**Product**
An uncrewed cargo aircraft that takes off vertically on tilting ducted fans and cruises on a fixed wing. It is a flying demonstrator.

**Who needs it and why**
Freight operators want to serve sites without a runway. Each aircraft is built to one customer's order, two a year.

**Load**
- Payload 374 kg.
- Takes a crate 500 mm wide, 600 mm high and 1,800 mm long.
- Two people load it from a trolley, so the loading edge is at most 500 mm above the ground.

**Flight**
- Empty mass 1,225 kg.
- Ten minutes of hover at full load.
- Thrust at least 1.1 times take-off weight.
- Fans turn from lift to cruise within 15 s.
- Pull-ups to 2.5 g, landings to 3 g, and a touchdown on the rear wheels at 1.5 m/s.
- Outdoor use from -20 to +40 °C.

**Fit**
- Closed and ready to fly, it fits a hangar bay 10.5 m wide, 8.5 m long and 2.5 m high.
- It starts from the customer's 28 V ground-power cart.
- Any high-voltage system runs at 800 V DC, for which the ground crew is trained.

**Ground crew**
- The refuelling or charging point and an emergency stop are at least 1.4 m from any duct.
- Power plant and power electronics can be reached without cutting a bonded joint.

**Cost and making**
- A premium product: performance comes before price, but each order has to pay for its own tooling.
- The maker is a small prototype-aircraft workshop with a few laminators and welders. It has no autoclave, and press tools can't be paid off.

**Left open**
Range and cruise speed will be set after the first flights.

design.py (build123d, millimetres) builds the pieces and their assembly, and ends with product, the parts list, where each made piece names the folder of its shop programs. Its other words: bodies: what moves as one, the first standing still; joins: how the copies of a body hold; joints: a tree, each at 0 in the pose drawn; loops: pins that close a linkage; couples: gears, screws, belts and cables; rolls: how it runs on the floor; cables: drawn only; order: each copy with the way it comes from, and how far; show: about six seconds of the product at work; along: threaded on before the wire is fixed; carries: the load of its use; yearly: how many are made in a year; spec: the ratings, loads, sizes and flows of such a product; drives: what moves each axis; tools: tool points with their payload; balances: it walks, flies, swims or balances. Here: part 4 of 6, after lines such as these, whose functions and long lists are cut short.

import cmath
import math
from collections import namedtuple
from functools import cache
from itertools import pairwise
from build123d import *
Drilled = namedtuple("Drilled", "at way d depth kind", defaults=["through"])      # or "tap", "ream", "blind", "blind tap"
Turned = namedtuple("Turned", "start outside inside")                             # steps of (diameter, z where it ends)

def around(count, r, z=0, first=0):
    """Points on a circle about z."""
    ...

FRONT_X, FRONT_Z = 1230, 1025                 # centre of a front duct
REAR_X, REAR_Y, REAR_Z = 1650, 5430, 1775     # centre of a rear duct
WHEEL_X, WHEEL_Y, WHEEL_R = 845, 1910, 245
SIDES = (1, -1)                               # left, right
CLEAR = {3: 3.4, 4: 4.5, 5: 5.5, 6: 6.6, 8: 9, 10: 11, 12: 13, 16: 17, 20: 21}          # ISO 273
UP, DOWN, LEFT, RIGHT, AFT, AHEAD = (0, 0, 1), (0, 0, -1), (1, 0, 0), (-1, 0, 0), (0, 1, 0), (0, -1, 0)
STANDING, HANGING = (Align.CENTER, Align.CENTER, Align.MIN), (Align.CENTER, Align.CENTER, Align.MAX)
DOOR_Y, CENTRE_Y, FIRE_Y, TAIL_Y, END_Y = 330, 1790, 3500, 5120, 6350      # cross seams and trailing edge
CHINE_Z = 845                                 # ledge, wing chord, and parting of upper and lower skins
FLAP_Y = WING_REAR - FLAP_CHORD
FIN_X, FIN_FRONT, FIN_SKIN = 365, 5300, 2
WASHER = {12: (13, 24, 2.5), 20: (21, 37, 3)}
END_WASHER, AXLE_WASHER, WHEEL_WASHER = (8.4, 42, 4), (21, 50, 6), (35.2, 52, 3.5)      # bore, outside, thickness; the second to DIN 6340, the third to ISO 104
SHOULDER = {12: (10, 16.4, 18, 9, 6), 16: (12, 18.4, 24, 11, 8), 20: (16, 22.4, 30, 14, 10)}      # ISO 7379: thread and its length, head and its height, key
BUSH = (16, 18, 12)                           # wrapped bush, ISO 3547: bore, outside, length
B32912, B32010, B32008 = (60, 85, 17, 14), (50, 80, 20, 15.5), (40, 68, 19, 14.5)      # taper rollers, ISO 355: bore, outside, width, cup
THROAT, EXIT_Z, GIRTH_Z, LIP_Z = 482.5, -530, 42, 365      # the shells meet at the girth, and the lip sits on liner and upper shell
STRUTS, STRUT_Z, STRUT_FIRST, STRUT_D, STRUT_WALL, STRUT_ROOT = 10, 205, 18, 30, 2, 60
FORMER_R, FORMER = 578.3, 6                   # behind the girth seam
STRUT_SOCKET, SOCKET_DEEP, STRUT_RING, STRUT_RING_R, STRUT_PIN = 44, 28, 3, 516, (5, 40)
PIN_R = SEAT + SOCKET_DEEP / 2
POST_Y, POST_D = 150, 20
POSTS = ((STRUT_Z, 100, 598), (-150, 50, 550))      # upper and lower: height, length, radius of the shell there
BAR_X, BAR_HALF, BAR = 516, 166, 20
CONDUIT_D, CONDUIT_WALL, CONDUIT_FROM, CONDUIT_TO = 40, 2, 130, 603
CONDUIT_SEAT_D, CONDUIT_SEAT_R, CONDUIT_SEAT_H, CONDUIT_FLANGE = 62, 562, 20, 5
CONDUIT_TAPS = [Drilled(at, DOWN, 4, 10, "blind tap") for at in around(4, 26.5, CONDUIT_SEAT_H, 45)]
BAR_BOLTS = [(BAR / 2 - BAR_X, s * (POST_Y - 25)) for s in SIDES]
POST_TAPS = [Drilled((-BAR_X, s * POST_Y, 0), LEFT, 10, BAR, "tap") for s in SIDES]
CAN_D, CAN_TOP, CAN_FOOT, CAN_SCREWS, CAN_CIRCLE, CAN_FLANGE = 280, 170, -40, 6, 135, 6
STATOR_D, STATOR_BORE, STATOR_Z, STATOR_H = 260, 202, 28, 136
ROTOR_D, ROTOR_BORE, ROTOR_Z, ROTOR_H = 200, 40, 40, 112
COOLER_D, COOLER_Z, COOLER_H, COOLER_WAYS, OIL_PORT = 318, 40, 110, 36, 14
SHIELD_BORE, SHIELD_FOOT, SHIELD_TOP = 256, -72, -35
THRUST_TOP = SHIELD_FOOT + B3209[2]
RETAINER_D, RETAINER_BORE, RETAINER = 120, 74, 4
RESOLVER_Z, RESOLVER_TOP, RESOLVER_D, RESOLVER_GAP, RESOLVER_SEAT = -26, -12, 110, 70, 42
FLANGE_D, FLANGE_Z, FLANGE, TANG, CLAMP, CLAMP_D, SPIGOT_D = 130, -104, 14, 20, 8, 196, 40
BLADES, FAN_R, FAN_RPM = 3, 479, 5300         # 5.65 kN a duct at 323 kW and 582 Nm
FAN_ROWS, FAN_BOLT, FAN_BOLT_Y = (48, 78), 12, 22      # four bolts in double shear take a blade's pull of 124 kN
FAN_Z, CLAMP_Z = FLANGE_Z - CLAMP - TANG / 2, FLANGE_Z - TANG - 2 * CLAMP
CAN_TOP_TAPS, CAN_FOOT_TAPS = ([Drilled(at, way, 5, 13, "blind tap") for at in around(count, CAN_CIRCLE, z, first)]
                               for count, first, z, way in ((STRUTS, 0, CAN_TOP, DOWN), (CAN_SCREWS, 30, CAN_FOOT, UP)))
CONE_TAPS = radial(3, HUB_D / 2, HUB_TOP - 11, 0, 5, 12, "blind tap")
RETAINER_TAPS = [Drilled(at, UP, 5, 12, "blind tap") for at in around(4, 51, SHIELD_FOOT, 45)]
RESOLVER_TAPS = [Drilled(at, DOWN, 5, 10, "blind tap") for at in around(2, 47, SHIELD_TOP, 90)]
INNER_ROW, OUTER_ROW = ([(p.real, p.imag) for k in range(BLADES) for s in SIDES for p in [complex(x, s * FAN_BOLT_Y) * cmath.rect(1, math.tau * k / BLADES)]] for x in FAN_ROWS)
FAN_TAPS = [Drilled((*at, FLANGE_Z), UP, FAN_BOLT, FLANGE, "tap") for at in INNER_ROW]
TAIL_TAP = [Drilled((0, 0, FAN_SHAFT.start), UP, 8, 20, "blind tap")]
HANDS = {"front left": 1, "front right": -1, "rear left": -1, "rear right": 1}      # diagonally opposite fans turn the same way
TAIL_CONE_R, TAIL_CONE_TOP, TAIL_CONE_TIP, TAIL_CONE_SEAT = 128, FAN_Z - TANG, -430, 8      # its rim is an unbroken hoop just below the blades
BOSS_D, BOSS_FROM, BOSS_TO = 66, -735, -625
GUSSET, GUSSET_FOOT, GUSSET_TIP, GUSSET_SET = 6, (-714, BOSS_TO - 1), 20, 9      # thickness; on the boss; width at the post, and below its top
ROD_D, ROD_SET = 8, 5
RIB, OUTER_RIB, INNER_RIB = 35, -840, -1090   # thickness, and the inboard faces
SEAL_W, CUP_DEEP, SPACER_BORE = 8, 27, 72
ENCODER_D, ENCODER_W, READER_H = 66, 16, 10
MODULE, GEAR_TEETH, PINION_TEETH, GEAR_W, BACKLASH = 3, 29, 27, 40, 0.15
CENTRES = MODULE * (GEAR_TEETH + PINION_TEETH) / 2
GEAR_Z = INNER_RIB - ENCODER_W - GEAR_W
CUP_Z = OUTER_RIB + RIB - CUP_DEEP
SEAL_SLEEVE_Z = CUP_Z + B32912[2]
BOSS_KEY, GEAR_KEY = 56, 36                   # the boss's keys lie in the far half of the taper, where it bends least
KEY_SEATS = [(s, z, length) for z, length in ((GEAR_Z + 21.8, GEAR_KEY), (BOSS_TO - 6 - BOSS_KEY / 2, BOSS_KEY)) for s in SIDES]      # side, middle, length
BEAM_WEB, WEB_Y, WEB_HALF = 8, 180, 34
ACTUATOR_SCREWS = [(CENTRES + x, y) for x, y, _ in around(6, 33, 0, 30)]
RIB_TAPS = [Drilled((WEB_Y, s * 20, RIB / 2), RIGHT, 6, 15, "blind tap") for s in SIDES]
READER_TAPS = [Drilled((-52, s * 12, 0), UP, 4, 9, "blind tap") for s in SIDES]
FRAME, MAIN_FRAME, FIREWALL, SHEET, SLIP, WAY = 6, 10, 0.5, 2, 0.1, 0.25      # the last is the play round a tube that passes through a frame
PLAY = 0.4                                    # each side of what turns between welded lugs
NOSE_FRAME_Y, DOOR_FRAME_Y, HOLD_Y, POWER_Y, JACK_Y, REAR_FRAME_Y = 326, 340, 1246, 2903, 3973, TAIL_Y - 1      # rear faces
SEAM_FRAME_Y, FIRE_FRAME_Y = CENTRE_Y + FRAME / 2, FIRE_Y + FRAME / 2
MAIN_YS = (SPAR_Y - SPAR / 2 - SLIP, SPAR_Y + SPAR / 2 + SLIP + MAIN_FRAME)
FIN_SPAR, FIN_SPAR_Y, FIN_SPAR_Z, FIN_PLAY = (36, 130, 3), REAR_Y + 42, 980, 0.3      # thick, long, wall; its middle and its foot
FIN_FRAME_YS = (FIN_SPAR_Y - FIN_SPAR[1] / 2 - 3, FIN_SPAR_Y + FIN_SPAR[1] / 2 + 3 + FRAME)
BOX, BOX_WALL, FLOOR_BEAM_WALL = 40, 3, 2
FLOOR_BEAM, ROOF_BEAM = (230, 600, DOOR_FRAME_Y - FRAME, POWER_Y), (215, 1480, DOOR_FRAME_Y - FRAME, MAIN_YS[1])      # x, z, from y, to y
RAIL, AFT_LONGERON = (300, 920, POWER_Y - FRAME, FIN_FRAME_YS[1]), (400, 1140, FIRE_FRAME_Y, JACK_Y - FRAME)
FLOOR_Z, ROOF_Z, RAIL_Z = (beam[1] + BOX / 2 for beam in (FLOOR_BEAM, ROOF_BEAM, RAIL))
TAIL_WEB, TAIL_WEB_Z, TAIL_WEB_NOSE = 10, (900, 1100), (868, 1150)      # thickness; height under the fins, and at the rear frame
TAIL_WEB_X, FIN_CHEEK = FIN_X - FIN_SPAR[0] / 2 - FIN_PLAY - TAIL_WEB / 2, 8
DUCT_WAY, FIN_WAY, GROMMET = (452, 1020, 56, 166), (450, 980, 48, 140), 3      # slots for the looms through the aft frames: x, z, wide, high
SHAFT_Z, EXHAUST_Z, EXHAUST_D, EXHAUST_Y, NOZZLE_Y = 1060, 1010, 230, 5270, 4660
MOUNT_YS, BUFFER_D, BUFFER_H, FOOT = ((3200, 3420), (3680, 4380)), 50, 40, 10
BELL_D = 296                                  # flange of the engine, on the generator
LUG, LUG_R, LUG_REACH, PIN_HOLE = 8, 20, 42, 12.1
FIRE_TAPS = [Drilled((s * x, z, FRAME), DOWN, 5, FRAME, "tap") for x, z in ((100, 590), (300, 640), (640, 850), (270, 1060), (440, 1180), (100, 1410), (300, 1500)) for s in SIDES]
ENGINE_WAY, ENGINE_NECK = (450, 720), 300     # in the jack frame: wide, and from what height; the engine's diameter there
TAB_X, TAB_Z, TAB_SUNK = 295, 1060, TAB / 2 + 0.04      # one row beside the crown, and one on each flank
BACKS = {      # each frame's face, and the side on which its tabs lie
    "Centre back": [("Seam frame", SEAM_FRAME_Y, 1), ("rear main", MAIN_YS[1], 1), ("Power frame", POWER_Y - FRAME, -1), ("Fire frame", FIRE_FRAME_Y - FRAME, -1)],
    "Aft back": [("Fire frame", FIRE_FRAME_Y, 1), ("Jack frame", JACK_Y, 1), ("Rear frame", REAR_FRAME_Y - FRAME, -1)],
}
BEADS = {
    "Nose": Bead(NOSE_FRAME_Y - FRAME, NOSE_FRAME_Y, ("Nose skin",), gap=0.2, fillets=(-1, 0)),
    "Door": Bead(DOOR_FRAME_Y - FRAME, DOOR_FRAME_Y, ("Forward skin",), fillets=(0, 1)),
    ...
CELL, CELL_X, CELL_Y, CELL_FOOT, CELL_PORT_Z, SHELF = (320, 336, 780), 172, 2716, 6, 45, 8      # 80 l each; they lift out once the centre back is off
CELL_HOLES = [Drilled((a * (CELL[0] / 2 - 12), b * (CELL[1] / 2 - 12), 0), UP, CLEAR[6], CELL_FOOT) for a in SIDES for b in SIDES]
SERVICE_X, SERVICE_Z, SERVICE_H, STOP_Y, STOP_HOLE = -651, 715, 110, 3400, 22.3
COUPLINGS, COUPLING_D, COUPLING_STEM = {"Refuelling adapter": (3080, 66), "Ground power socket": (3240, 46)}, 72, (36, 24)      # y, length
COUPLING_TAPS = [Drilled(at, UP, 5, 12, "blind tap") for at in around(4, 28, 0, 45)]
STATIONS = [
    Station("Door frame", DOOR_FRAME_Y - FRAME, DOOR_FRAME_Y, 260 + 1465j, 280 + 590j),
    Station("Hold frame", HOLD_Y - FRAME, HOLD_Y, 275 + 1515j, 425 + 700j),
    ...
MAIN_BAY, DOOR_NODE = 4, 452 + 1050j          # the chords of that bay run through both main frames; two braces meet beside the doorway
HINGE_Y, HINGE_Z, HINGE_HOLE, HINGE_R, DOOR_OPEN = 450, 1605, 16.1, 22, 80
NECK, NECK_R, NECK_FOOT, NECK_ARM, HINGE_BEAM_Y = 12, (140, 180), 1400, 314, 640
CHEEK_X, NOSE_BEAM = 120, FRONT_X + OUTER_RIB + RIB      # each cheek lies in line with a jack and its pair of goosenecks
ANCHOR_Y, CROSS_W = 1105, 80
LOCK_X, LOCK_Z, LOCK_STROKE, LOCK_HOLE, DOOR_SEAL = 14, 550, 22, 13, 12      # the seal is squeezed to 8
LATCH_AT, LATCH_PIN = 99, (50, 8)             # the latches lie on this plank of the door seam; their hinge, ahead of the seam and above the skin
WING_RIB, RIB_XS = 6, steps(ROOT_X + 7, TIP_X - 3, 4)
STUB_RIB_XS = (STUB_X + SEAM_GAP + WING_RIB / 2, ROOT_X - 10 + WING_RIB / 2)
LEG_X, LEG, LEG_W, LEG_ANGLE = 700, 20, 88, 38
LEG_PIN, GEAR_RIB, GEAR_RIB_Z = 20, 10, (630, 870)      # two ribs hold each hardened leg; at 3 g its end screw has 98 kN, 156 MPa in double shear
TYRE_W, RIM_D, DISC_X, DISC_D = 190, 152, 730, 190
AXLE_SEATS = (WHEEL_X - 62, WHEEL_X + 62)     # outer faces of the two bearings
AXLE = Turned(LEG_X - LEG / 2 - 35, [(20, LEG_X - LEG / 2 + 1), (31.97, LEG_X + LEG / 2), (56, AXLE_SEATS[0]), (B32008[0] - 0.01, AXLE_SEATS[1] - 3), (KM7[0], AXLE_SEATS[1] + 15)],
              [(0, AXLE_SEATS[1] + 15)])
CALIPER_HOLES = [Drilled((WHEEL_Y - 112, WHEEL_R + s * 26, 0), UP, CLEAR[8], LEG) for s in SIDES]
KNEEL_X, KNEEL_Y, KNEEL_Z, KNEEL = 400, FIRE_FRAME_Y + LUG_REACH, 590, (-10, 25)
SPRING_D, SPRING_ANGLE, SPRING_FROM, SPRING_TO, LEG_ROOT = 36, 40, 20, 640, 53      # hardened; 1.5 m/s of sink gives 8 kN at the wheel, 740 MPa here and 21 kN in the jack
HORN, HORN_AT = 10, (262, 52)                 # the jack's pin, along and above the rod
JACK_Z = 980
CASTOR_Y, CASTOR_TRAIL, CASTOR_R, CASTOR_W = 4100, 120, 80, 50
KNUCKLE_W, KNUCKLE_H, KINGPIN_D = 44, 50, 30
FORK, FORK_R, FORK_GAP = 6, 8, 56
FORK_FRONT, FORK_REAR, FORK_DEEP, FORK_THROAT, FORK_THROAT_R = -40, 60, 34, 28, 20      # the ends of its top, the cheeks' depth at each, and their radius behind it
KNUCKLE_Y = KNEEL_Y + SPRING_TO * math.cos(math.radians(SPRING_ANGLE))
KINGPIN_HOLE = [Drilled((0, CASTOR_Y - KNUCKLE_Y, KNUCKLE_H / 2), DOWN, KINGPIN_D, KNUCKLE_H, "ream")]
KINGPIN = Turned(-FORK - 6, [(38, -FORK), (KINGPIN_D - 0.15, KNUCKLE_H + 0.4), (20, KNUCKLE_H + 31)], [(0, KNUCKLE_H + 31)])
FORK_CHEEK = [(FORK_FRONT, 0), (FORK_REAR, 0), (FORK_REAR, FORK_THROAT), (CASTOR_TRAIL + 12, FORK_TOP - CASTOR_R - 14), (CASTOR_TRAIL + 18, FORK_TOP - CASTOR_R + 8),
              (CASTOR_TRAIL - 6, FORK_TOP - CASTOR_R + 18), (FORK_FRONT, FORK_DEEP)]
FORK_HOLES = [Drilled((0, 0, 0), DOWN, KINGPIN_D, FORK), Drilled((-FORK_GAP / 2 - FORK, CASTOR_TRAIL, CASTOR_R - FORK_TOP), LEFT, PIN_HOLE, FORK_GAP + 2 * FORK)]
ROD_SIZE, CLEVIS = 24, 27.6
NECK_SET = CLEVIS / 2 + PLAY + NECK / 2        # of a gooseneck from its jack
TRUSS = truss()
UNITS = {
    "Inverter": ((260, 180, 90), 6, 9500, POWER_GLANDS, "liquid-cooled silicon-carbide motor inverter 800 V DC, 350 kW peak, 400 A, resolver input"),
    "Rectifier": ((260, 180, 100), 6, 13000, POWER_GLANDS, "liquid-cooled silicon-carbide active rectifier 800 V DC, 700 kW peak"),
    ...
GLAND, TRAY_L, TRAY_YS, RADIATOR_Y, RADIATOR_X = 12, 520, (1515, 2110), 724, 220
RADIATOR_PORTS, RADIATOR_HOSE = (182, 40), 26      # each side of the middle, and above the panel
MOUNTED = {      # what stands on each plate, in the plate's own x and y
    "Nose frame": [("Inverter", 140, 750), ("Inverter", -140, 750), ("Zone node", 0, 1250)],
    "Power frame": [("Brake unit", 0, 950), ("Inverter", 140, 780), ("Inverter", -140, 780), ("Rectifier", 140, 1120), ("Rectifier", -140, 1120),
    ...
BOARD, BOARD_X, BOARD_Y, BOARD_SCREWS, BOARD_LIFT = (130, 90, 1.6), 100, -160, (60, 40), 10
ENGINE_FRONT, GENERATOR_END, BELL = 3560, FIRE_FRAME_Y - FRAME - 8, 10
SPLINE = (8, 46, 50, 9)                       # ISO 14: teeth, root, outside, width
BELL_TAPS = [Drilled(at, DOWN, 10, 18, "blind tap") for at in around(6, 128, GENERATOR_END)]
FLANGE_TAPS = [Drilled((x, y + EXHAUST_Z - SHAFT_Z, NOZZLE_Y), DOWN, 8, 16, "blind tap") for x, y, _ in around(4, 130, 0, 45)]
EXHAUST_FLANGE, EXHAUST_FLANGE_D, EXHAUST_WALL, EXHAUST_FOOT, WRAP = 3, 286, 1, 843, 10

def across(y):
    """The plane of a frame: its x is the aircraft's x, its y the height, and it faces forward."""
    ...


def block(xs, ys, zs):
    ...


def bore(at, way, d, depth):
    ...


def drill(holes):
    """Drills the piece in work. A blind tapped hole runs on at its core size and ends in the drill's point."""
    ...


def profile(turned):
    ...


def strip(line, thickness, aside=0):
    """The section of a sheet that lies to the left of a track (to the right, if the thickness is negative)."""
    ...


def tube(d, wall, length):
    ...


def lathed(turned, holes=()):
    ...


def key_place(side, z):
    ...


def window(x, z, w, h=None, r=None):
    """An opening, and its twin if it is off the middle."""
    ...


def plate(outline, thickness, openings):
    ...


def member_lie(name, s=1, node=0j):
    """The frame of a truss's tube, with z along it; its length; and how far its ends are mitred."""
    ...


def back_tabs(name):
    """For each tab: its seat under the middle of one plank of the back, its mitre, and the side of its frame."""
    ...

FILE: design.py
def make_main_axle():
    return lathed(AXLE)


def make_main_wheel():
    """Rim with its brake disc; z is the aircraft's x."""
    half, (inner, outer) = 68, AXLE_SEATS
    outside = [(DISC_D, DISC_X + 6), (84, WHEEL_X - half), (RIM_D + 26, WHEEL_X - half + 6), (RIM_D, WHEEL_X + half - 6), (RIM_D + 26, WHEEL_X + half)]
    inside = [(72, inner), (B32008[1] - 0.04, inner + B32008[2]), (60, outer - B32008[2]), (B32008[1] - 0.04, outer - 4), (RIM_D - 16, WHEEL_X + half)]
    return lathed(Turned(DISC_X, outside, inside))


def make_main_tyre():
    bead, r = 62, WHEEL_R
    with BuildPart() as tyre:
        with BuildSketch(Plane.XZ):
            with BuildLine() as half:
                Polyline((RIM_D / 2, 0), (RIM_D / 2, bead), (RIM_D / 2 + 14, bead))
                ThreePointArc((RIM_D / 2 + 14, bead), (r - 85, TYRE_W / 2), (r - 14, 52))
                ThreePointArc((r - 14, 52), (r - 3.5, 27), (r, 0))
                mirror(half.line, Plane.XZ)
            make_face()
        revolve(axis=Axis.Z)
    return tyre.part


def caliper_taps():
    return [Drilled((y - WHEEL_Y, z - WHEEL_R, LEG_X + LEG / 2), UP, 8, 18, "blind tap") for (y, z, _), *_ in CALIPER_HOLES]


def make_brake_caliper():
    face = LEG_X + LEG / 2
    with BuildPart() as caliper:
        add(block((-128, -62), (-42, 42), (face, face + 40)))
        fillet(caliper.edges().filter_by(Axis.Z), 10)
        with Locations((0, 0, DISC_X - 0.3)):
            Cylinder(DISC_D / 2 + 2, 6.6, align=STANDING, mode=Mode.SUBTRACT)
        drill(caliper_taps())
    return caliper.part


# ================================================================ kneeling legs: x along the rod from the hinge
def make_leg_rod():
    with BuildPart() as rod:
        Cylinder(SPRING_D / 2, SPRING_TO - SPRING_FROM, align=STANDING)
    return rod.part


def root_hole():
    return [Drilled((0, 0, 0), UP, BUSH[1], LEG_ROOT, "ream")]


def make_leg_root():
    with BuildPart() as root:
        with BuildSketch():
            Rectangle(2 * SPRING_FROM, 2 * SPRING_FROM)
        extrude(amount=LEG_ROOT)
        drill(root_hole())
    return root.part


def horn_hole():
    return [Drilled((*HORN_AT, 0), UP, PIN_HOLE, HORN)]


def make_leg_horn():
    x, y = HORN_AT
    with BuildPart() as horn:
        with BuildSketch():
            Polygon((x - 85, SPRING_D / 2), (x + 70, SPRING_D / 2), (x + 70, SPRING_D / 2 + 3), (x + 10, y + 11), (x - 10, y + 11), (x - 85, SPRING_D / 2 + 3), align=None)
            with Locations(HORN_AT):
                Circle(15)
        extrude(amount=HORN)
        drill(horn_hole())
    return horn.part


def knuckle_length():
    return CASTOR_Y - KNUCKLE_Y + 24


def make_knuckle():
    """y aft from the rod's end; its front is sawn square to the rod."""
    lean = KNUCKLE_H / 2 * math.tan(math.radians(SPRING_ANGLE))
    with BuildPart() as knuckle:
        with BuildSketch(Plane.YZ):
            Polygon((-lean, -KNUCKLE_H / 2), (knuckle_length(), -KNUCKLE_H / 2), (knuckle_length(), KNUCKLE_H / 2), (lean, KNUCKLE_H / 2), align=None)
        extrude(amount=KNUCKLE_W / 2, both=True)
        drill(KINGPIN_HOLE)
    return knuckle.part


def make_castor_fork():
    """About the kingpin, with its top at z = 0."""
    drop, flat = FORK + FORK_R, FORK_GAP - 2 * FORK_R
    section = strip(((-FORK_GAP / 2, -120), 90, [120 - drop, (FORK_R, -90), flat, (FORK_R, -90), 120 - drop]), FORK)
    with BuildPart() as fork:
        extrude(Plane.XZ * section, amount=200, both=True)
        with BuildSketch(Plane.YZ) as cheek:
            Polygon(*((y, -down) for y, down in FORK_CHEEK), align=None)
            fillet(cheek.vertices().sort_by_distance((FORK_REAR, -FORK_THROAT))[0], FORK_THROAT_R)
        extrude(amount=FORK_GAP, both=True, mode=Mode.INTERSECT)
        drill(FORK_HOLES)
    return fork.part


def make_kingpin():
    return lathed(KINGPIN)


def make_castor_wheel():
    with BuildPart() as wheel:
        with BuildSketch(Plane.XZ):
            with Locations((CASTOR_R - 19, 0)):
                RectangleRounded(38, CASTOR_W, 16)
            with Locations((35, 0)):
                Rectangle(50, CASTOR_W - 16)
        revolve(axis=Axis.Z)
    return wheel.part


def make_castor_sleeve():
    return tube(19.94, 3.9, FORK_GAP)


# ================================================================ screw jacks: z from the anchor pin, which lies along x
def jack_case(tube_end, absorber=0):
    with BuildPart() as case:
        add(block((-CLEVIS / 2, CLEVIS / 2), (-15, 15), (0, 26)))
        Cylinder(15, CLEVIS, rotation=(0, 90, 0))
        with BuildSketch(Plane.XY.offset(26)):
            with Locations((0, 30)):
                SlotCenterToCenter(60, 64, rotation=90)
        extrude(amount=52)
        with Locations((0, 0, 78)):
            Cylinder(25, tube_end - 78, align=STANDING)
            if absorber:
                Cylinder(29, absorber, align=STANDING)
        with Locations((0, 60, 78)):
            Cylinder(30, 150, align=STANDING)
        drill([Drilled((0, 0, tube_end), DOWN, ROD_SIZE + 0.06, tube_end - 60), Drilled((-CLEVIS / 2, 0, 0), LEFT, 12.2, CLEVIS)])
    return case.part


def jack_rod(length):
    """Back from its own pin."""
    with BuildPart() as rod:
        Cylinder(ROD_SIZE / 2, length, align=HANGING)
        add(block((-CLEVIS / 2, CLEVIS / 2), (-14, 14), (-34, 0)))
        Cylinder(14, CLEVIS, rotation=(0, 90, 0))
        add(block((-HORN / 2 - 0.2, HORN / 2 + 0.2), (-20, 20), (-22, 20)), mode=Mode.SUBTRACT)
        drill([Drilled((-CLEVIS / 2, 0, 0), LEFT, 12.2, CLEVIS)])
    return rod.part


def make_door_jack():
    return jack_case(462)


def make_door_jack_rod():
    return jack_rod(430)


def make_leg_jack():
    return jack_case(370, absorber=170)


def make_leg_jack_rod():
    return jack_rod(420)


# ================================================================ bought units
def unit_taps(name):
    (w, h, _), d, *_ = UNITS[name]
    return [Drilled((a * (w / 2 - 15), b * (h / 2 - 15), 0), UP, d, 2.5 * d, "blind tap") for a in SIDES for b in SIDES]


def make_unit(name):
    """It stands on z = 0."""
    (w, h, depth), _, _, glands, _ = UNITS[name]
    with BuildPart() as unit:
        Box(w, h, depth, align=STANDING)
        fillet(unit.edges().filter_by(Axis.Z), 8)
        chamfer(unit.faces().sort_by(Axis.Z)[-1].edges(), 3)
        if glands:
            add([bore((x, y, depth), UP, d, GLAND) for x, y, d in glands])
        if name == "Radiator":
            with BuildSketch():
                with GridLocations(172, 0, 2, 1):
                    Circle(82)
                    Circle(28, mode=Mode.SUBTRACT)
                    with PolarLocations(55, 7):
                        Rectangle(60, 18, mode=Mode.SUBTRACT)
            extrude(amount=depth, mode=Mode.SUBTRACT)
            add([bore((s * RADIATOR_PORTS[0], -h / 2, RADIATOR_PORTS[1] + k * (RADIATOR_HOSE + 0.4) / 2), AHEAD, RADIATOR_HOSE - 4, GLAND) for s in SIDES for k in SIDES])
        drill(unit_taps(name))
    return unit.part


def make_fuel_cell():
    """Feed, vent and lead leave on top; the ports low in its sides fill it and join it to its twin (the spare one is plugged)."""
    w, length, height = CELL
    with BuildPart() as cell:
        with BuildSketch():
            RectangleRounded(w, length, 60)
        extrude(amount=height)
        with BuildSketch():
            RectangleRounded(w, length, 6)
        extrude(amount=CELL_FOOT)
        add([bore((0, y, height), UP, d, GLAND) for y, d in ((110, 24), (-110, 16), (0, 16))])
        drill(CELL_HOLES + [Drilled((s * w / 2, 0, CELL_PORT_Z), (-s, 0, 0), 26, 10) for s in SIDES])
    return cell.part


def coupling(name):
    """With its cap; it is screwed to its plate from behind."""
    (stem, back), length = COUPLING_STEM, COUPLINGS[name][1]
    return lathed(Turned(-back, [(stem, 0), (COUPLING_D, length - 14), (COUPLING_D - 8, length - 11), (COUPLING_D, length)], [(0, length)]), COUPLING_TAPS)


def make_refuelling_adapter():
    return coupling("Refuelling adapter")


def make_ground_power_socket():
    return coupling("Ground power socket")


def machine(turned, feet, extras):
    """z aft along its shaft, y up; it stands on four feet."""
    sole = RAIL_Z + BUFFER_H - SHAFT_Z
    with BuildPart() as body:
        revolve(profile(turned), Axis.Z)
        add([block((-RAIL[0] - 25, RAIL[0] + 25), (sole, sole + FOOT), (y - 25, y + 25)) for y in feet] + extras)
        drill([Drilled((s * RAIL[0], sole, y), AFT, CLEAR[10], FOOT) for s in SIDES for y in feet])
    return body.part


def spline(play, start, end):
    teeth, root, outside, width = SPLINE
    with BuildPart() as shaft:
        with BuildSketch(Plane.XY.offset(start)):
            with PolarLocations(0, teeth // 2, angular_range=180):
                Rectangle(2 * outside, width + play)
            Circle((outside + play) / 2, mode=Mode.INTERSECT)
            Circle((root + play) / 2)
        extrude(amount=end - start)
    return shaft.part


def make_generator():
    end = GENERATOR_END
    with BuildPart() as generator:
        add(machine(Turned(3140, [(300, 3165), (360, end - 25), (300, end)], [(0, end)]), MOUNT_YS[0], [block((-110, 110), (150, 230), (3200, 3340))]))
        add(spline(0.06, end - 45, end), mode=Mode.SUBTRACT)
        drill(BELL_TAPS)
    return generator.part


def make_turboshaft():
    outside = [(BELL_D, GENERATOR_END + BELL), (180, ENGINE_FRONT), (300, 3590), (420, 3760), (260, 3800), (350, 3960), (ENGINE_NECK, 4180), (340, 4220), (400, 4480), (350, 4560), (300, NOZZLE_Y)]
    extras = [spline(0, GENERATOR_END - 40, GENERATOR_END), bore((130, 190, 3600), UP, 120, 260), block((-190, -30), (130, 250), (3620, 3900)),
              bore((0, EXHAUST_Z - SHAFT_Z, NOZZLE_Y), DOWN, EXHAUST_FLANGE_D, 120)]
    with BuildPart() as engine:
        add(machine(Turned(GENERATOR_END, outside, [(0, NOZZLE_Y)]), MOUNT_YS[1], extras))
        drill([*FLANGE_TAPS, Drilled((0, EXHAUST_Z - SHAFT_Z, NOZZLE_Y), DOWN, EXHAUST_D - 2 * EXHAUST_WALL, 90), *(Drilled(at, UP, CLEAR[10], BELL) for at, *_ in BELL_TAPS)])
    return engine.part


def buffer_taps():
    return [Drilled((0, 0, 0), UP, 10, 11, "blind tap"), Drilled((0, 0, BUFFER_H), DOWN, 10, 11, "blind tap")]


def make_engine_mount():
    return lathed(Turned(0, [(BUFFER_D, 3), (BUFFER_D - 4, BUFFER_H - 3), (BUFFER_D, BUFFER_H)], [(0, BUFFER_H)]), buffer_taps())


def mitred_pipe(length, d=EXHAUST_D, wall=EXHAUST_WALL):
    with BuildPart() as pipe:
        add(tube(d, wall, length + d))
        split(bisect_by=Plane((0, 0, length), z_dir=(-1, 0, 1)), keep=Keep.BOTTOM)
    return pipe.part


def make_exhaust_pipe():
    return mitred_pipe(EXHAUST_Y - NOZZLE_Y - EXHAUST_FLANGE)


def make_exhaust_outlet():
    return mitred_pipe(EXHAUST_Z - EXHAUST_FOOT)


def make_exhaust_wrap():
    """About the corner of the elbow; it stops short of the flange's screws, and runs down through the belly to shield its laminate."""
    with BuildPart() as wrap:
        for length, way, side in ((EXHAUST_Y - NOZZLE_Y - 40, AFT, UP), (EXHAUST_Z - EXHAUST_FOOT, UP, AFT)):
            add(Plane(Vector(way) * -length, x_dir=side, z_dir=way) * mitred_pipe(length, EXHAUST_D + 2 * WRAP, WRAP))
    return wrap.part


def make_exhaust_flange():
    return plate(window(0, 0, EXHAUST_FLANGE_D), EXHAUST_FLANGE, [window(0, 0, EXHAUST_D - 2 * EXHAUST_WALL), *(window(x, y + SHAFT_Z - EXHAUST_Z, CLEAR[8]) for (x, y, _), *_ in FLANGE_TAPS if x > 0)])


def lock_taps():
    return [Drilled((x, 0, 0), UP, 5, 10, "blind tap") for x in (30, 110)]


def make_door_lock():
    """x out from the tongue, z aft from the frame; the pin slides along x."""
    with BuildPart() as case:
        add(block((LUG / 2 + 1, 130), (-22, 22), (0, 50)))
        fillet(case.edges().filter_by(Axis.X).group_by(Axis.Z)[-1], 10)
        drill([Drilled((0, 0, NOSE_FRAME_Y + LUG_REACH - DOOR_FRAME_Y), LEFT, 12.06, 50 + LOCK_STROKE), *lock_taps()])
    return case.part


def make_door_lock_pin():
    return lathed(Turned(-12, [(12, 50)], [(0, 50)]))


# A rotary latch lies along x on the skin, with the seam at x = 0. Half a turn of its ring draws the hook tight; the cam is left out
def latch_plate(front, rear, rivets):
    with BuildPart() as foot:
        with BuildSketch():
            with Locations(((front + rear) / 2, 0)):
                RectangleRounded(rear - front, 38, 5)
        extrude(amount=2)
        with Locations([(rivets, s * 15, 2) for s in SIDES]):
            Cone(3, 1.8, 1.5, align=STANDING)
    return foot.part


def make_latch_base():
    x, z = LATCH_PIN
    with BuildPart() as base:
        add([latch_plate(6, x + 10, 16), *(block((x - 8, x + 8), (s * 12, s * 16), (2, z + 7)) for s in SIDES), bore((x, -12, z), AFT, 5, 24)])
    return base.part


def make_latch_lever():
    (x, z), ring = LATCH_PIN, 28
    with BuildPart() as lever:
        add([block((-28, x), (-11.8, 11.8), (z - 2, z + 1)), bore((x, -11.8, z), AFT, 11, 23.6), bore((ring, 0, z + 1), UP, 22, 3), bore((ring, 0, z + 4), UP, 10, 4)])
        with BuildSketch(Plane.YZ.offset(ring - 2)):
            with Locations((0, z + 19)):
                RectangleRounded(32, 26, 6)
                RectangleRounded(20, 14, 3, mode=Mode.SUBTRACT)
        extrude(amount=4)
        add([block((-23, -12), (-8.5, 8.5), (0, z + 2)), bore((x, -12, z), AFT, 5.06, 24)], mode=Mode.SUBTRACT)
    return lever.part


def make_latch_keeper():
    with BuildPart() as keeper:
        add([latch_plate(-40, -6, -34), block((-21, -17), (-8, 8), (2, LATCH_PIN[1] + 3))])
        chamfer(keeper.edges().group_by(Axis.Z)[-1].sort_by(Axis.X)[0], 3)      # a ramp for the hook
    return keeper.part


# the stop button's origin is on the outside of its panel
def make_stop_button():
    return lathed(Turned(-17, [(22, 0), (29.5, 11), (18, 20), (40, 34), (32, 39)], [(0, 39)]))


def make_stop_button_nut():
    return tube(29, 3.5, 6)


def make_stop_button_contacts():
    with BuildPart() as contacts:
        add(block((-19, 19), (-15, 15), (-51, -13)))
        drill([Drilled((0, 0, -13), DOWN, 22, 4)])
    return contacts.part


def board_screws():
    return [(a * BOARD_SCREWS[0], b * BOARD_SCREWS[1]) for a in SIDES for b in SIDES]


def board_holes(host):
    return [window(BOARD_X + x, BOARD_Y + y, CLEAR[3]) for x, y in board_screws() if host == "Avionics tray"]


def make_stop_board():
    with BuildPart() as board:
        with BuildSketch():
            Rectangle(*BOARD[:2])
            with Locations(board_screws()):
                Circle(1.6, mode=Mode.SUBTRACT)
        extrude(amount=BOARD[2])
    return board.part


def make_board_spacer():
    with BuildPart() as spacer:
        with BuildSketch():
            RegularPolygon(5.5 / 2, 6, major_radius=False)
            Circle(1.5, mode=Mode.SUBTRACT)
        extrude(amount=BOARD_LIFT)
    return spacer.part


# ================================================================ building it
PLACES, BODIES, JOINS, JOINTS, DRIVES, COUPLES, LOOPS = {}, {"airframe": []}, [], [], [], [], []
HERE = Location()
FLIP = Rot(180, 0, 0)


def spot(frame, point=(0, 0, 0)):
    return [round(v, 3) for v in (frame * Pos(*point)).position]


def heading(frame, way=UP):
    return [round(v, 6) for v in (frame * Pos(*way)).position - frame.position]


def seated(holes, lift=0):
    """The places of screws in these holes, with their heads lift before the mouths."""
    return [Plane(at, z_dir=-Vector(way)).offset(lift).location for at, way, *_ in holes]


def placed(name, piece):
    return [place * piece for place in PLACES[name]]


class Bench:
    """A group that is built step by step, in one frame."""

    def __init__(self, name, body, frame=HERE):
        self.name, self.body, self.frame, self.steps = name, body, frame, []

    def add(self, piece, places=HERE, body=None, **joins):
        """Places copies and names their joins."""
        copies = []
        for place in places if isinstance(places, list) else [places]:
            PLACES.setdefault(piece, []).append(self.frame * place)
            copies.append(f"{piece}-{len(PLACES[piece])}")
        BODIES.setdefault(body or self.body, []).extend(copies)
        JOINS.extend([copy, other, kind] for kind, others in joins.items() for other in others for copy in copies)
        return copies

    def step(self, copies, *path):
        """The copies come in along the path, which is given from their place outward."""
        moves = [heading(self.frame, move) for move in path]
        self.steps.append({"put": copies, "path": moves} if moves else {"put": copies})
        return copies

    def put(self, piece, places=HERE, travel=0, body=None, **joins):
        """Copies that come in along their own z, from travel away."""
        copies, last = self.add(piece, places, body, **joins), None
        for copy, place in zip(copies, places if isinstance(places, list) else [places]):
            move = heading(place, (0, 0, travel))
            if move == last:
                self.steps[-1]["put"].append(copy)
            else:
                self.step([copy], *[move] * bool(travel))
            last = move
        return copies

    def screw(self, d, length, holes, lift=0, body=None, kind="Screw"):
        return self.put(f"{kind} M{d}x{length}", seated(holes, lift), length + 2, body)

    def take(self, group, *path):
        self.steps.append({"group": group.name, "steps": group.steps})
        self.step([f"@{group.name}"], *path)


def joint(name, on, frame, axis=UP, kind="hinge", **more):
    JOINTS.append({"name": name, "type": kind, "on": on, "moves": name, "at": spot(frame), "axis": heading(frame, axis), **more})


def drive(name, by, rated, peak, speed, brake=True):
    DRIVES.append({"joint": name, "by": by, "rated": rated, "peak": peak, "speed": speed, "brake": brake})

def build_duct(corner, frame):
    """The motor, then the duct round it, then the fan."""
    body, fan = f"{corner} tilt", f"{corner} fan"
    spindle = Bench(f"{corner} spindle", body, frame)
    spindle.put("End shield")
    outer = spindle.add("Thrust bearing outer ring", Pos(0, 0, SHIELD_FOOT))
    inner = spindle.add("Thrust bearing inner ring", Pos(0, 0, SHIELD_FOOT), fan)
    spindle.step(outer + inner, (0, 0, -40))
    spindle.put("Bearing retainer", Pos(0, 0, SHIELD_FOOT - RETAINER), -10)
    spindle.screw(5, 12, RETAINER_TAPS, RETAINER)
    shaft = spindle.put("Fan shaft", HERE, -280, fan, press=inner)
    spindle.put("Lock nut KM9", Pos(0, 0, THRUST_TOP), 240, fan)
    spindle.put("Resolver rotor", HERE, 220, fan, press=shaft)
    spindle.put("Resolver stator", HERE, 230)
    spindle.screw(5, 30, RESOLVER_TAPS, RESOLVER_TOP - SHIELD_TOP)
    rotor = spindle.put("Fan rotor", Pos(0, 0, ROTOR_Z), 160, fan, press=shaft)
    spindle.step(spindle.add("Top bearing outer ring", Pos(0, 0, CAN_TOP)) + spindle.add("Top bearing inner ring", Pos(0, 0, CAN_TOP), fan, press=shaft), (0, 0, 25))

    motor = Bench(f"{corner} motor", body, frame)
    housing = motor.put("Motor housing")
    stator = motor.put("Fan stator", Pos(0, 0, STATOR_Z), 200, glue=housing)
    motor.put("Motor cooler", Pos(0, 0, COOLER_Z), 150, glue=housing)
    hub = motor.put("Strut hub", HERE, 20)
    motor.screw(5, 16, CAN_TOP_TAPS, CAN_FLANGE)
    motor.take(spindle, (0, 0, -240))
    motor.screw(5, 16, CAN_FOOT_TAPS, CAN_FLANGE)

    duct = Bench(f"{corner} duct", body, frame)
    liner = duct.put("Liner")
    cage = Bench(f"{corner} strut cage", body, frame * Pos(0, 0, STRUT_Z))
    under = cage.put("Strut ring", Pos(0, 0, -STRUT_SOCKET / 2 - STRUT_RING), glue=liner)
    sockets = cage.put("Strut socket", [Rot(0, 0, STRUT_FIRST + 360 * k / STRUTS) for k in range(STRUTS)], 20, weld=under)
    over = cage.put("Strut ring", Pos(0, 0, STRUT_SOCKET / 2), 20, weld=sockets, glue=liner)
    duct.take(cage, (0, 0, -780))
    duct.take(motor, (0, 0, 450))
    struts = duct.put("Strut", [Rot(0, 0, STRUT_FIRST + 360 * k / STRUTS) * Plane((STRUT_ROOT, 0, STRUT_Z), x_dir=AFT, z_dir=LEFT).location for k in range(STRUTS)], 470, glue=hub)
    pins = duct.put("Dowel {}x{}".format(*STRUT_PIN), [Pos(at) for at in around(STRUTS, PIN_R, STRUT_Z - STRUT_PIN[1] / 2, STRUT_FIRST)], -60)
    JOINS.extend([copy, socket, "glue"] for copies in (struts, pins) for copy, socket in zip(copies, sockets))
    duct.step(duct.add("Post bar", Pos(0, 0, STRUT_Z), glue=under + over), (-40, 0, 0))
    for at in BAR_BOLTS:
        pin(duct, Pos(*at, STRUT_Z), STRUT_SOCKET + 2 * STRUT_RING, 65, 8)
    duct.put("Former", Pos(0, 0, GIRTH_Z - FORMER / 2), -600, glue=liner)
    rings = Bench(f"{corner} load rings", body, frame * Pos(0, 0, POSTS[1][0]))
    bar = rings.put("Post bar", HERE, 20, glue=rings.put("Load ring", Pos(0, 0, -STRUT_SOCKET / 2 - STRUT_RING), glue=liner))
    rings.put("Load ring", Pos(0, 0, STRUT_SOCKET / 2), 20, glue=liner + bar)
    for at in BAR_BOLTS:
        pin(rings, Pos(*at, 0) * FLIP, STRUT_SOCKET + 2 * STRUT_RING, 65, 8)
    duct.take(rings, (0, 0, -430))
    upper = duct.put("Upper shell", HERE, -920)
    duct.put("Lip", HERE, 40, glue=liner + upper)
    lower = duct.put("Lower shell", HERE, -600, glue=liner + upper)
    port = Plane((-CONDUIT_SEAT_R, 0, 0), x_dir=AFT, z_dir=RIGHT).location
    duct.put("Conduit seat", port, 30, glue=lower)
    conduit = Bench(f"{corner} conduit", body, frame * port)
    pipe = conduit.put("Conduit", Pos(0, 0, CONDUIT_FROM - CONDUIT_SEAT_R))
    conduit.put("Conduit flange", Pos(0, 0, CONDUIT_SEAT_H), 30, weld=pipe)
    duct.take(conduit, (-490, 0, 0))
    duct.put("Screw M4x14", [port * seat for seat in seated(CONDUIT_TAPS, CONDUIT_FLANGE)], 16)
    for (_, _, r), name, shell in zip(POSTS, ("Upper pad", "Lower pad"), (upper, lower)):
        duct.step(duct.add(name, [Rot(0, 0, 180 + s * math.degrees(math.asin(POST_Y / r))) for s in SIDES], glue=shell), (-20, 0, 0))
    hub_set = Bench(f"{corner} rotor", fan, frame)
    hub_set.put("Clamp ring", Pos(0, 0, FLANGE_Z - CLAMP))
    hub_set.put("Right-hand blade" if HANDS[corner] > 0 else "Left-hand blade", [Pos(0, 0, FAN_Z) * Rot(0, 0, 360 * k / BLADES) for k in range(BLADES)], -80)
    hub_set.put("Clamp ring", Pos(0, 0, CLAMP_Z), -80)
    for at in OUTER_ROW:
        pin(hub_set, Pos(*at, FAN_Z), TANG + 2 * CLAMP, 55, FAN_BOLT)
    duct.take(hub_set, (0, 0, -480))
    duct.screw(FAN_BOLT, 50, FAN_TAPS, TANG + 2 * CLAMP, fan)
    duct.put("Tail cone", HERE, -480, fan)
    duct.put("Screw M8x25", seated(TAIL_TAP, TAIL_CONE_SEAT), 300, fan)
    duct.put("Nose cone", HERE, 200)
    duct.put("Screw M5x12", seated(CONE_TAPS, 5), 30)
    joint(fan, body, frame)
    drive(fan, stator + rotor, 500, 600, FAN_RPM * 6, brake=False)
    return duct


def corner_frames(corner):
    """The frame of a duct, and that of its tilt drive."""
    s = 1 if "left" in corner else -1
    centre = (s * FRONT_X, 0, FRONT_Z) if "front" in corner else (s * REAR_X, REAR_Y, REAR_Z)
    return Plane(centre, x_dir=(s, 0, 0), z_dir=UP).location, Plane(centre, x_dir=AFT, z_dir=(s, 0, 0)).location


SHAFTS = {}      # the copy of the tilt shaft at each corner


def build_tilt_drive(corner, carrier):
    """A cartridge that slides into the end of its beam."""
    frame, tilt, pinion = corner_frames(corner)[1], f"{corner} tilt", f"{corner} pinion"
    unit = Bench(f"{corner} tilt drive", carrier, frame)
    flange = Pos(CENTRES, 0, INNER_RIB + RIB)
    inner = unit.put("Inner rib", Pos(0, 0, INNER_RIB))
    actuator = unit.step(unit.add("Tilt actuator", flange) + unit.add("Tilt output", flange, pinion), (0, 0, 100))
    unit.screw(8, 50, [Drilled((x, y, INNER_RIB), UP, 8, 0) for x, y in ACTUATOR_SCREWS])
    spacer = unit.put("Rib spacer", HERE, 220, glue=inner)
    outer = unit.put("Outer rib", Pos(0, 0, OUTER_RIB + RIB) * FLIP, -20, glue=spacer)
    seats = Pos(0, 0, CUP_Z), Pos(0, 0, INNER_RIB + B32010[2]) * FLIP
    bearings = [unit.step(unit.add(f"{name} cup", seat, press=rib) + unit.add(f"{name} cone", seat, tilt), heading(seat, (0, 0, 40)))
                for name, seat, rib in zip(("Outer tilt bearing", "Tilt bearing"), seats, (outer, inner))]
    unit.put("Shaft seal", Pos(0, 0, OUTER_RIB + RIB - SEAL_W), 20, press=outer)
    sleeved = Bench(f"{corner} tilt shaft", tilt, frame)
    SHAFTS[corner] = sleeved.put("Tilt shaft", press=bearings[0][1:])
    sleeved.put("Seal sleeve", Pos(0, 0, SEAL_SLEEVE_Z), -380, glue=SHAFTS[corner])
    unit.take(sleeved, (0, 0, 380))
    unit.put("Encoder ring", Pos(0, 0, INNER_RIB - ENCODER_W), -90, tilt)
    unit.put("Encoder reader", Pos(0, 0, INNER_RIB), -30)
    unit.screw(4, 16, [Drilled((x, y, INNER_RIB), UP, 4, 0) for (x, y, _), *_ in READER_TAPS], READER_H)
    unit.put(f"Key {GEAR_KEY}", [key_place(side, z).location for side, z, _ in KEY_SEATS[:2]], 12, tilt)
    gear = unit.put("Tilt gear", Pos(0, 0, GEAR_Z), -70, tilt)
    unit.put("Lock nut KM9", Pos(0, 0, GEAR_Z) * FLIP, 25, tilt)
    small = unit.put("Tilt pinion", Pos(CENTRES, 0, GEAR_Z), -70, pinion)
    unit.put("End washer", Pos(CENTRES, 0, GEAR_Z) * FLIP, 10, pinion)
    unit.screw(8, 25, [Drilled((CENTRES, 0, GEAR_Z), UP, 8, 0)], END_WASHER[2], pinion)
    side = heading(frame)[0]
    joint(tilt, carrier, frame * Pos(0, 0, SEAL_SLEEVE_Z), (0, 0, side), range=[-5, 95])
    joint(pinion, carrier, frame * flange, (0, 0, side))
    COUPLES.append({"follows": pinion, "drive": tilt, "ratio": -GEAR_TEETH / PINION_TEETH, "between": small + gear})
    drive(tilt, actuator, 750, 1100, 8)      # the peak turns a hovering duct against 26 m/s across its inlet
    return unit


def fit_tilt_drive(bench, corner, beam):
    frame = corner_frames(corner)[1]
    bench.take(build_tilt_drive(corner, bench.body), heading(frame, (0, 0, 420)))
    bench.put("Screw M6x20", [frame * Pos(0, 0, z) * place for z in (OUTER_RIB, INNER_RIB) for place in seated(RIB_TAPS, BEAM_WEB)], 22)
    for z in (INNER_RIB, OUTER_RIB):
        bench.steps.append({"put": bench.add("Rib shim", frame * Pos(0, 0, z), glue=beam), "in_place": "poured"})


def hang_duct(bench, corner):
    """The welded bracket goes on the shaft, and the duct on the bracket."""
    frame, shaft = corner_frames(corner)
    tilt, out = f"{corner} tilt", heading(shaft, (0, 0, 150))
    bracket = Bench(f"{corner} bracket", tilt, frame * Plane.YZ.location)
    boss, posts = bracket.put("Bracket boss", press=SHAFTS[corner]), {}
    for (z, length, _), level in zip(POSTS, ("Upper", "Lower")):
        for s in SIDES:
            outward = Vector(s * POST_Y, z, 0).normalized()
            plane = Plane((0, 0, 0), x_dir=UP, z_dir=Vector(UP).cross(outward)).offset(-GUSSET / 2)
            arm = bracket.step(bracket.add(f"{level} gusset", plane.location, weld=boss), outward * 20)
            posts[level, s] = bracket.step(bracket.add(f"{level} post", Pos(s * POST_Y, z, -BAR_X - length), weld=arm), outward * 20)
    tops = [Vector(0, z, ROD_SET - BAR_X - length) for z, length, _ in POSTS]
    for top, level in zip(tops, ("Upper", "Lower")):
        bracket.step(bracket.add("Cross rod", Plane(top, z_dir=LEFT).location, weld=posts[level, 1] + posts[level, -1]), (0, 0, -30))
    for s in SIDES:
        plane = Plane((tops[0] + tops[1]) / 2 + (s * POST_Y, 0, 0), x_dir=(tops[0] - tops[1]).cross(Vector(RIGHT)), z_dir=tops[0] - tops[1])
        bracket.step(bracket.add("Side rod", plane.location, weld=posts["Upper", s] + posts["Lower", s]), (s * 30, 0, 0))
    bench.put(f"Key {BOSS_KEY}", [shaft * key_place(side, z).location for side, z, _ in KEY_SEATS[2:]], 12, tilt)
    bench.take(bracket, out)
    bench.put("Lock nut KM9", shaft * Pos(0, 0, BOSS_TO), 25, tilt)
    bench.take(build_duct(corner, frame), out)
    for z, length, _ in POSTS:
        bench.put(f"Bolt M10x{length + 20}", [frame * Pos(0, 0, z) * place for place in seated(POST_TAPS, length)], length + 22, tilt)


STANDS = {}      # the frame of each unit that cables end on


def lying(x, y, z, way=AFT):
    """A plate that stands lengthwise, from x toward the left."""
    return Plane((x, y, z), x_dir=way, z_dir=LEFT).location


def inward(x, y, z):
    return Plane((x, y, z), x_dir=AFT, z_dir=RIGHT if x > 0 else LEFT).location


def lengthwise(x, y, z):
    return Plane((x, y, z), x_dir=RIGHT, z_dir=AFT).location


def weld_lugs(bench, name, hosts, eye, way, inside):
    """A pair of lugs round an eye, for a piece that is inside wide; they stand out along way."""
    for side in (inside / 2 + PLAY, -inside / 2 - PLAY - LUG):
        place = lying(eye[0] + side, *eye[1:]) if way == AFT else Plane((eye[0] + side + LUG, *eye[1:]), x_dir=AHEAD, z_dir=RIGHT).location
        bench.step(bench.add(name, place, weld=hosts), Vector(way) * 20)


def pin(bench, frame, grip, length, d=12, body=None):
    """A bolt and nut along the frame's z, through a stack that is centred on it."""
    bench.put(f"Screw M{d}x{length}", frame * Pos(0, 0, -grip / 2) * FLIP, length + 2, body)
    bench.put(f"Nut M{d}", frame * Pos(0, 0, grip / 2), 30, body)


def pivot(bench, frame, grip, d, body=None, away=()):
    """The same with a shoulder screw, whose plain shank fills the stack; its nut is tight on the shoulder. It is brought there along away."""
    length, (thread, run, *_) = 5 * math.ceil(grip / 5 - 0.1), SHOULDER[d]
    screw = bench.add(f"Shoulder screw {d}x{length}", frame * Pos(0, 0, -grip / 2) * FLIP, body)
    bench.step(screw, heading(frame, (0, 0, -length - run - 2)), *away)
    if d in WASHER and length - grip > WASHER[d][2]:
        bench.put(f"Washer {d}", frame * Pos(0, 0, length - grip / 2 - WASHER[d][2]), run + 4, body)
    bench.put(f"Nut M{thread}", frame * Pos(0, 0, max(grip, length) - grip / 2), run + 0.4, body)


def mount(bench, host, frame, thickness):
    """Screws the units to their plate, from behind. Those of the power frame are let down between the engine rails."""
    for name, x, y in MOUNTED[host]:
        place, d = frame * Pos(x, y, 0) * Rot(0, 0, 180 * (x < 0 and name in ("Inverter", "Rectifier"))), UNITS[name][1]
        path = [(0, 0, 160), *[(-x, 0, 0)] * bool(x), (0, 1300, 0)] if host == "Power frame" else [(0, 0, 40)]
        bench.step(bench.add(name, place), *(heading(frame, move) for move in path))
        STANDS[name, host, math.copysign(x != 0, (bench.frame * place).position.X)] = bench.frame * place
        length = {4: 10, 5: 12 if thickness < FRAME else 16, 6: 16, 8: 20}[d]
        bench.put(f"Screw M{d}x{length}", [place * seat for seat in seated(unit_taps(name), thickness)], length + 2)


def weld_tabs(bench, parts):
    for back in BACKS:
        for (host, *_), (tab, mitre, way) in back_tabs(back).items():
            place = tab * Pos(0, 0, -TAB_SUNK) * (HERE if way > 0 else FLIP) * Rot(0, 180 * (mitre < 0), 0)
            bench.step(bench.add("Mitred tab" if mitre else "Square tab", place, weld=parts[host]), (0, way * 20, 0))      # no bead on top


def pour_beads(craft, *names, body=None):
    """Each is injected between its frames and its skins."""
    for name in names:
        hosts = [f"{piece}-{k + 1}" for piece, places in PLACES.items() if piece.startswith((f"{name} frame", *BEADS[name].skins)) for k in range(len(places))]
        craft.steps.append({"put": craft.add(f"{name} bead", HERE, body, glue=hosts), "in_place": "poured"})


def weld_frame():
    frame, parts = Bench("frame", "airframe"), {}

    def thread(name, rear, travel, beams):
        parts[name] = frame.put(name, across(rear).location, travel, weld=beams)

    def lay(name, beam, travel):
        return frame.put(name, [lengthwise(s * beam[0], beam[2], beam[1]) for s in SIDES], travel)

    def lay_bay(bay, host):
        """The tubes of one bay, on one of its frames; they set the next frame's station."""
        way = 1 if host.frame == STATIONS[bay - 1].frame else -1
        tubes = []
        for name in (name for name, member in TRUSS.items() if member.bay == bay and member.start):
            on = parts["rear main"] if host.frame == "Main frame" and way > 0 else parts[host.frame]
            for s in SIDES:
                through = parts["through", s] if "chord" in name and host.frame == "Main frame" else []
                across_nodes = (host.upper - host.lower) / 3j
                move = (s * across_nodes.real, 0, across_nodes.imag) if name.startswith("Brace") else (0, 20 * way, 0)
                tubes += frame.step(frame.add(name, member_lie(name, s)[0], weld=through[name.startswith("Lower"):][:1] or on), move)
        return tubes

    parts["floor"], parts["roof"] = lay("Longeron", FLOOR_BEAM, 0), lay("Roof longeron", ROOF_BEAM, 2000)
    beams, main = parts["floor"] + parts["roof"], STATIONS[MAIN_BAY - 1]
    thread("Main frame", MAIN_YS[1], -400, beams)
    parts["rear main"] = parts["Main frame"]
    thread("Main frame", MAIN_YS[0], MAIN_YS[0] - DOOR_Y + 10, beams)
    for s in SIDES:
        parts["through", s] = frame.put("Main chord", [member_lie("Main chord", s, node)[0] for node in (main.upper, main.lower)], 50, weld=parts["Main frame"] + parts["rear main"])
    for bay in range(MAIN_BAY - 1, 0, -1):
        thread(STATIONS[bay - 1].frame, STATIONS[bay - 1].rear, STATIONS[bay - 1].rear - DOOR_Y + 10, beams + lay_bay(bay, STATIONS[bay]))
    thread("Power frame", POWER_Y, -20, parts["floor"] + parts["through", 1] + parts["through", -1] + lay_bay(MAIN_BAY, main))
    for s in SIDES:
        for way in (-1, 1):
            frame.put("Gear rib", lying(s * (LEG_X + way * (LEG + GEAR_RIB) / 2) - GEAR_RIB / 2, 0, 0), s * 300, weld=parts["rear main"] + parts["Power frame"])
        root, end = (lying(s * x - WING_RIB / 2, 0, 0) for x in STUB_RIB_XS)
        parts["stub", s] = (frame.put("Stub nose rib", root, s * 700, weld=parts["Main frame"]) + frame.put("Stub rear rib", root, s * 700, weld=parts["rear main"] + parts["Power frame"])
                            + frame.put("Stub end rib", end, s * 20, weld=parts["Main frame"] + parts["rear main"]))
        frame.put("Servo grommet", end * Pos(FLAP_Y, CHINE_Z), s * 20, glue=parts["stub", s][-1:])
    tubes = lay_bay(MAIN_BAY + 1, STATIONS[MAIN_BAY]) + frame.put("Service plate", lying(SERVICE_X, 0, 0), -20, weld=parts["Power frame"])
    frame.put("Firewall", across(FIRE_FRAME_Y - FRAME).location, -30)
    thread("Fire frame", FIRE_FRAME_Y, -20, tubes)
    frame.put("Screw M5x6", [across(FIRE_FRAME_Y).location * seat for seat in seated(FIRE_TAPS, FIREWALL)], 10)
    rails, longerons = lay("Engine rail", RAIL, 620), lay("Aft longeron", AFT_LONGERON, 20)
    JOINS.extend([beam, *parts[name], "weld"] for name, beams in (("Power frame", rails), ("Fire frame", rails + longerons)) for beam in beams)
    thread("Jack frame", JACK_Y, -1600, rails + longerons + lay_bay(MAIN_BAY + 2, STATIONS[MAIN_BAY + 1]))
    thread("Rear frame", REAR_FRAME_Y, -450, rails + lay_bay(MAIN_BAY + 3, STATIONS[MAIN_BAY + 2]))
    webs = frame.step(frame.add("Tail web", [lying(s * TAIL_WEB_X - TAIL_WEB / 2, 0, 0) for s in SIDES], weld=parts["Rear frame"]), (0, 20, 0))
    thread("Front fin frame", FIN_FRAME_YS[0], -160, rails + webs)
    cheeks = [lying(s * (FIN_X + FIN_SPAR[0] / 2 + FIN_PLAY + FIN_CHEEK / 2) - FIN_CHEEK / 2, 0, 0) for s in SIDES]
    thread("Rear fin frame", FIN_FRAME_YS[1], -160, rails + webs + frame.step(frame.add("Fin cheek", cheeks, weld=parts["Front fin frame"]), (0, 20, 0)))

    def cross(name, half, front, z, hosts):
        return frame.step(frame.add(name, lying(-half, front + CROSS_W / 2, z), weld=hosts), (0, 0, 60))

    cross("Sill beam", FLOOR_BEAM[0] - BOX / 2, DOOR_FRAME_Y, FLOOR_BEAM[1], parts["floor"] + parts["Door frame"])
    anchor = cross("Anchor beam", ROOF_BEAM[0] - BOX / 2, ANCHOR_Y + LUG_REACH, ROOF_BEAM[1], parts["roof"])
    hinge = cross("Hinge beam", ROOF_BEAM[0] + BOX / 2, HINGE_BEAM_Y, ROOF_Z + BOX / 2, parts["roof"])
    for s, longeron in zip(SIDES, longerons):
        weld_lugs(frame, "Lug", anchor, (s * CHEEK_X, ANCHOR_Y, ROOF_BEAM[1]), AHEAD, CLEVIS)
        weld_lugs(frame, "Leg lug", [*parts["Fire frame"], longeron], (s * KNEEL_X, KNEEL_Y, KNEEL_Z), AFT, LEG_ROOT)
        weld_lugs(frame, "Jack lug", [*parts["Jack frame"], longeron], (s * KNEEL_X, JACK_Y - FRAME - LUG_REACH, JACK_Z), AHEAD, CLEVIS)
        for side in SIDES:
            place = lying(s * CHEEK_X + side * (NECK_SET + NECK / 2 + PLAY + LUG / 2) - LUG / 2, HINGE_Y, HINGE_Z)
            frame.put("Hinge lug", place, 20 * side, weld=parts["Door frame"] + hinge)
    weld_tabs(frame, parts)
    for name, rear in (("Fire frame", FIRE_FRAME_Y), ("Jack frame", JACK_Y), ("Rear frame", REAR_FRAME_Y)):
        frame.put("Grommet", [across(rear).location * Pos(s * DUCT_WAY[0], DUCT_WAY[1]) for s in SIDES], 20, glue=parts[name])
    return frame, parts
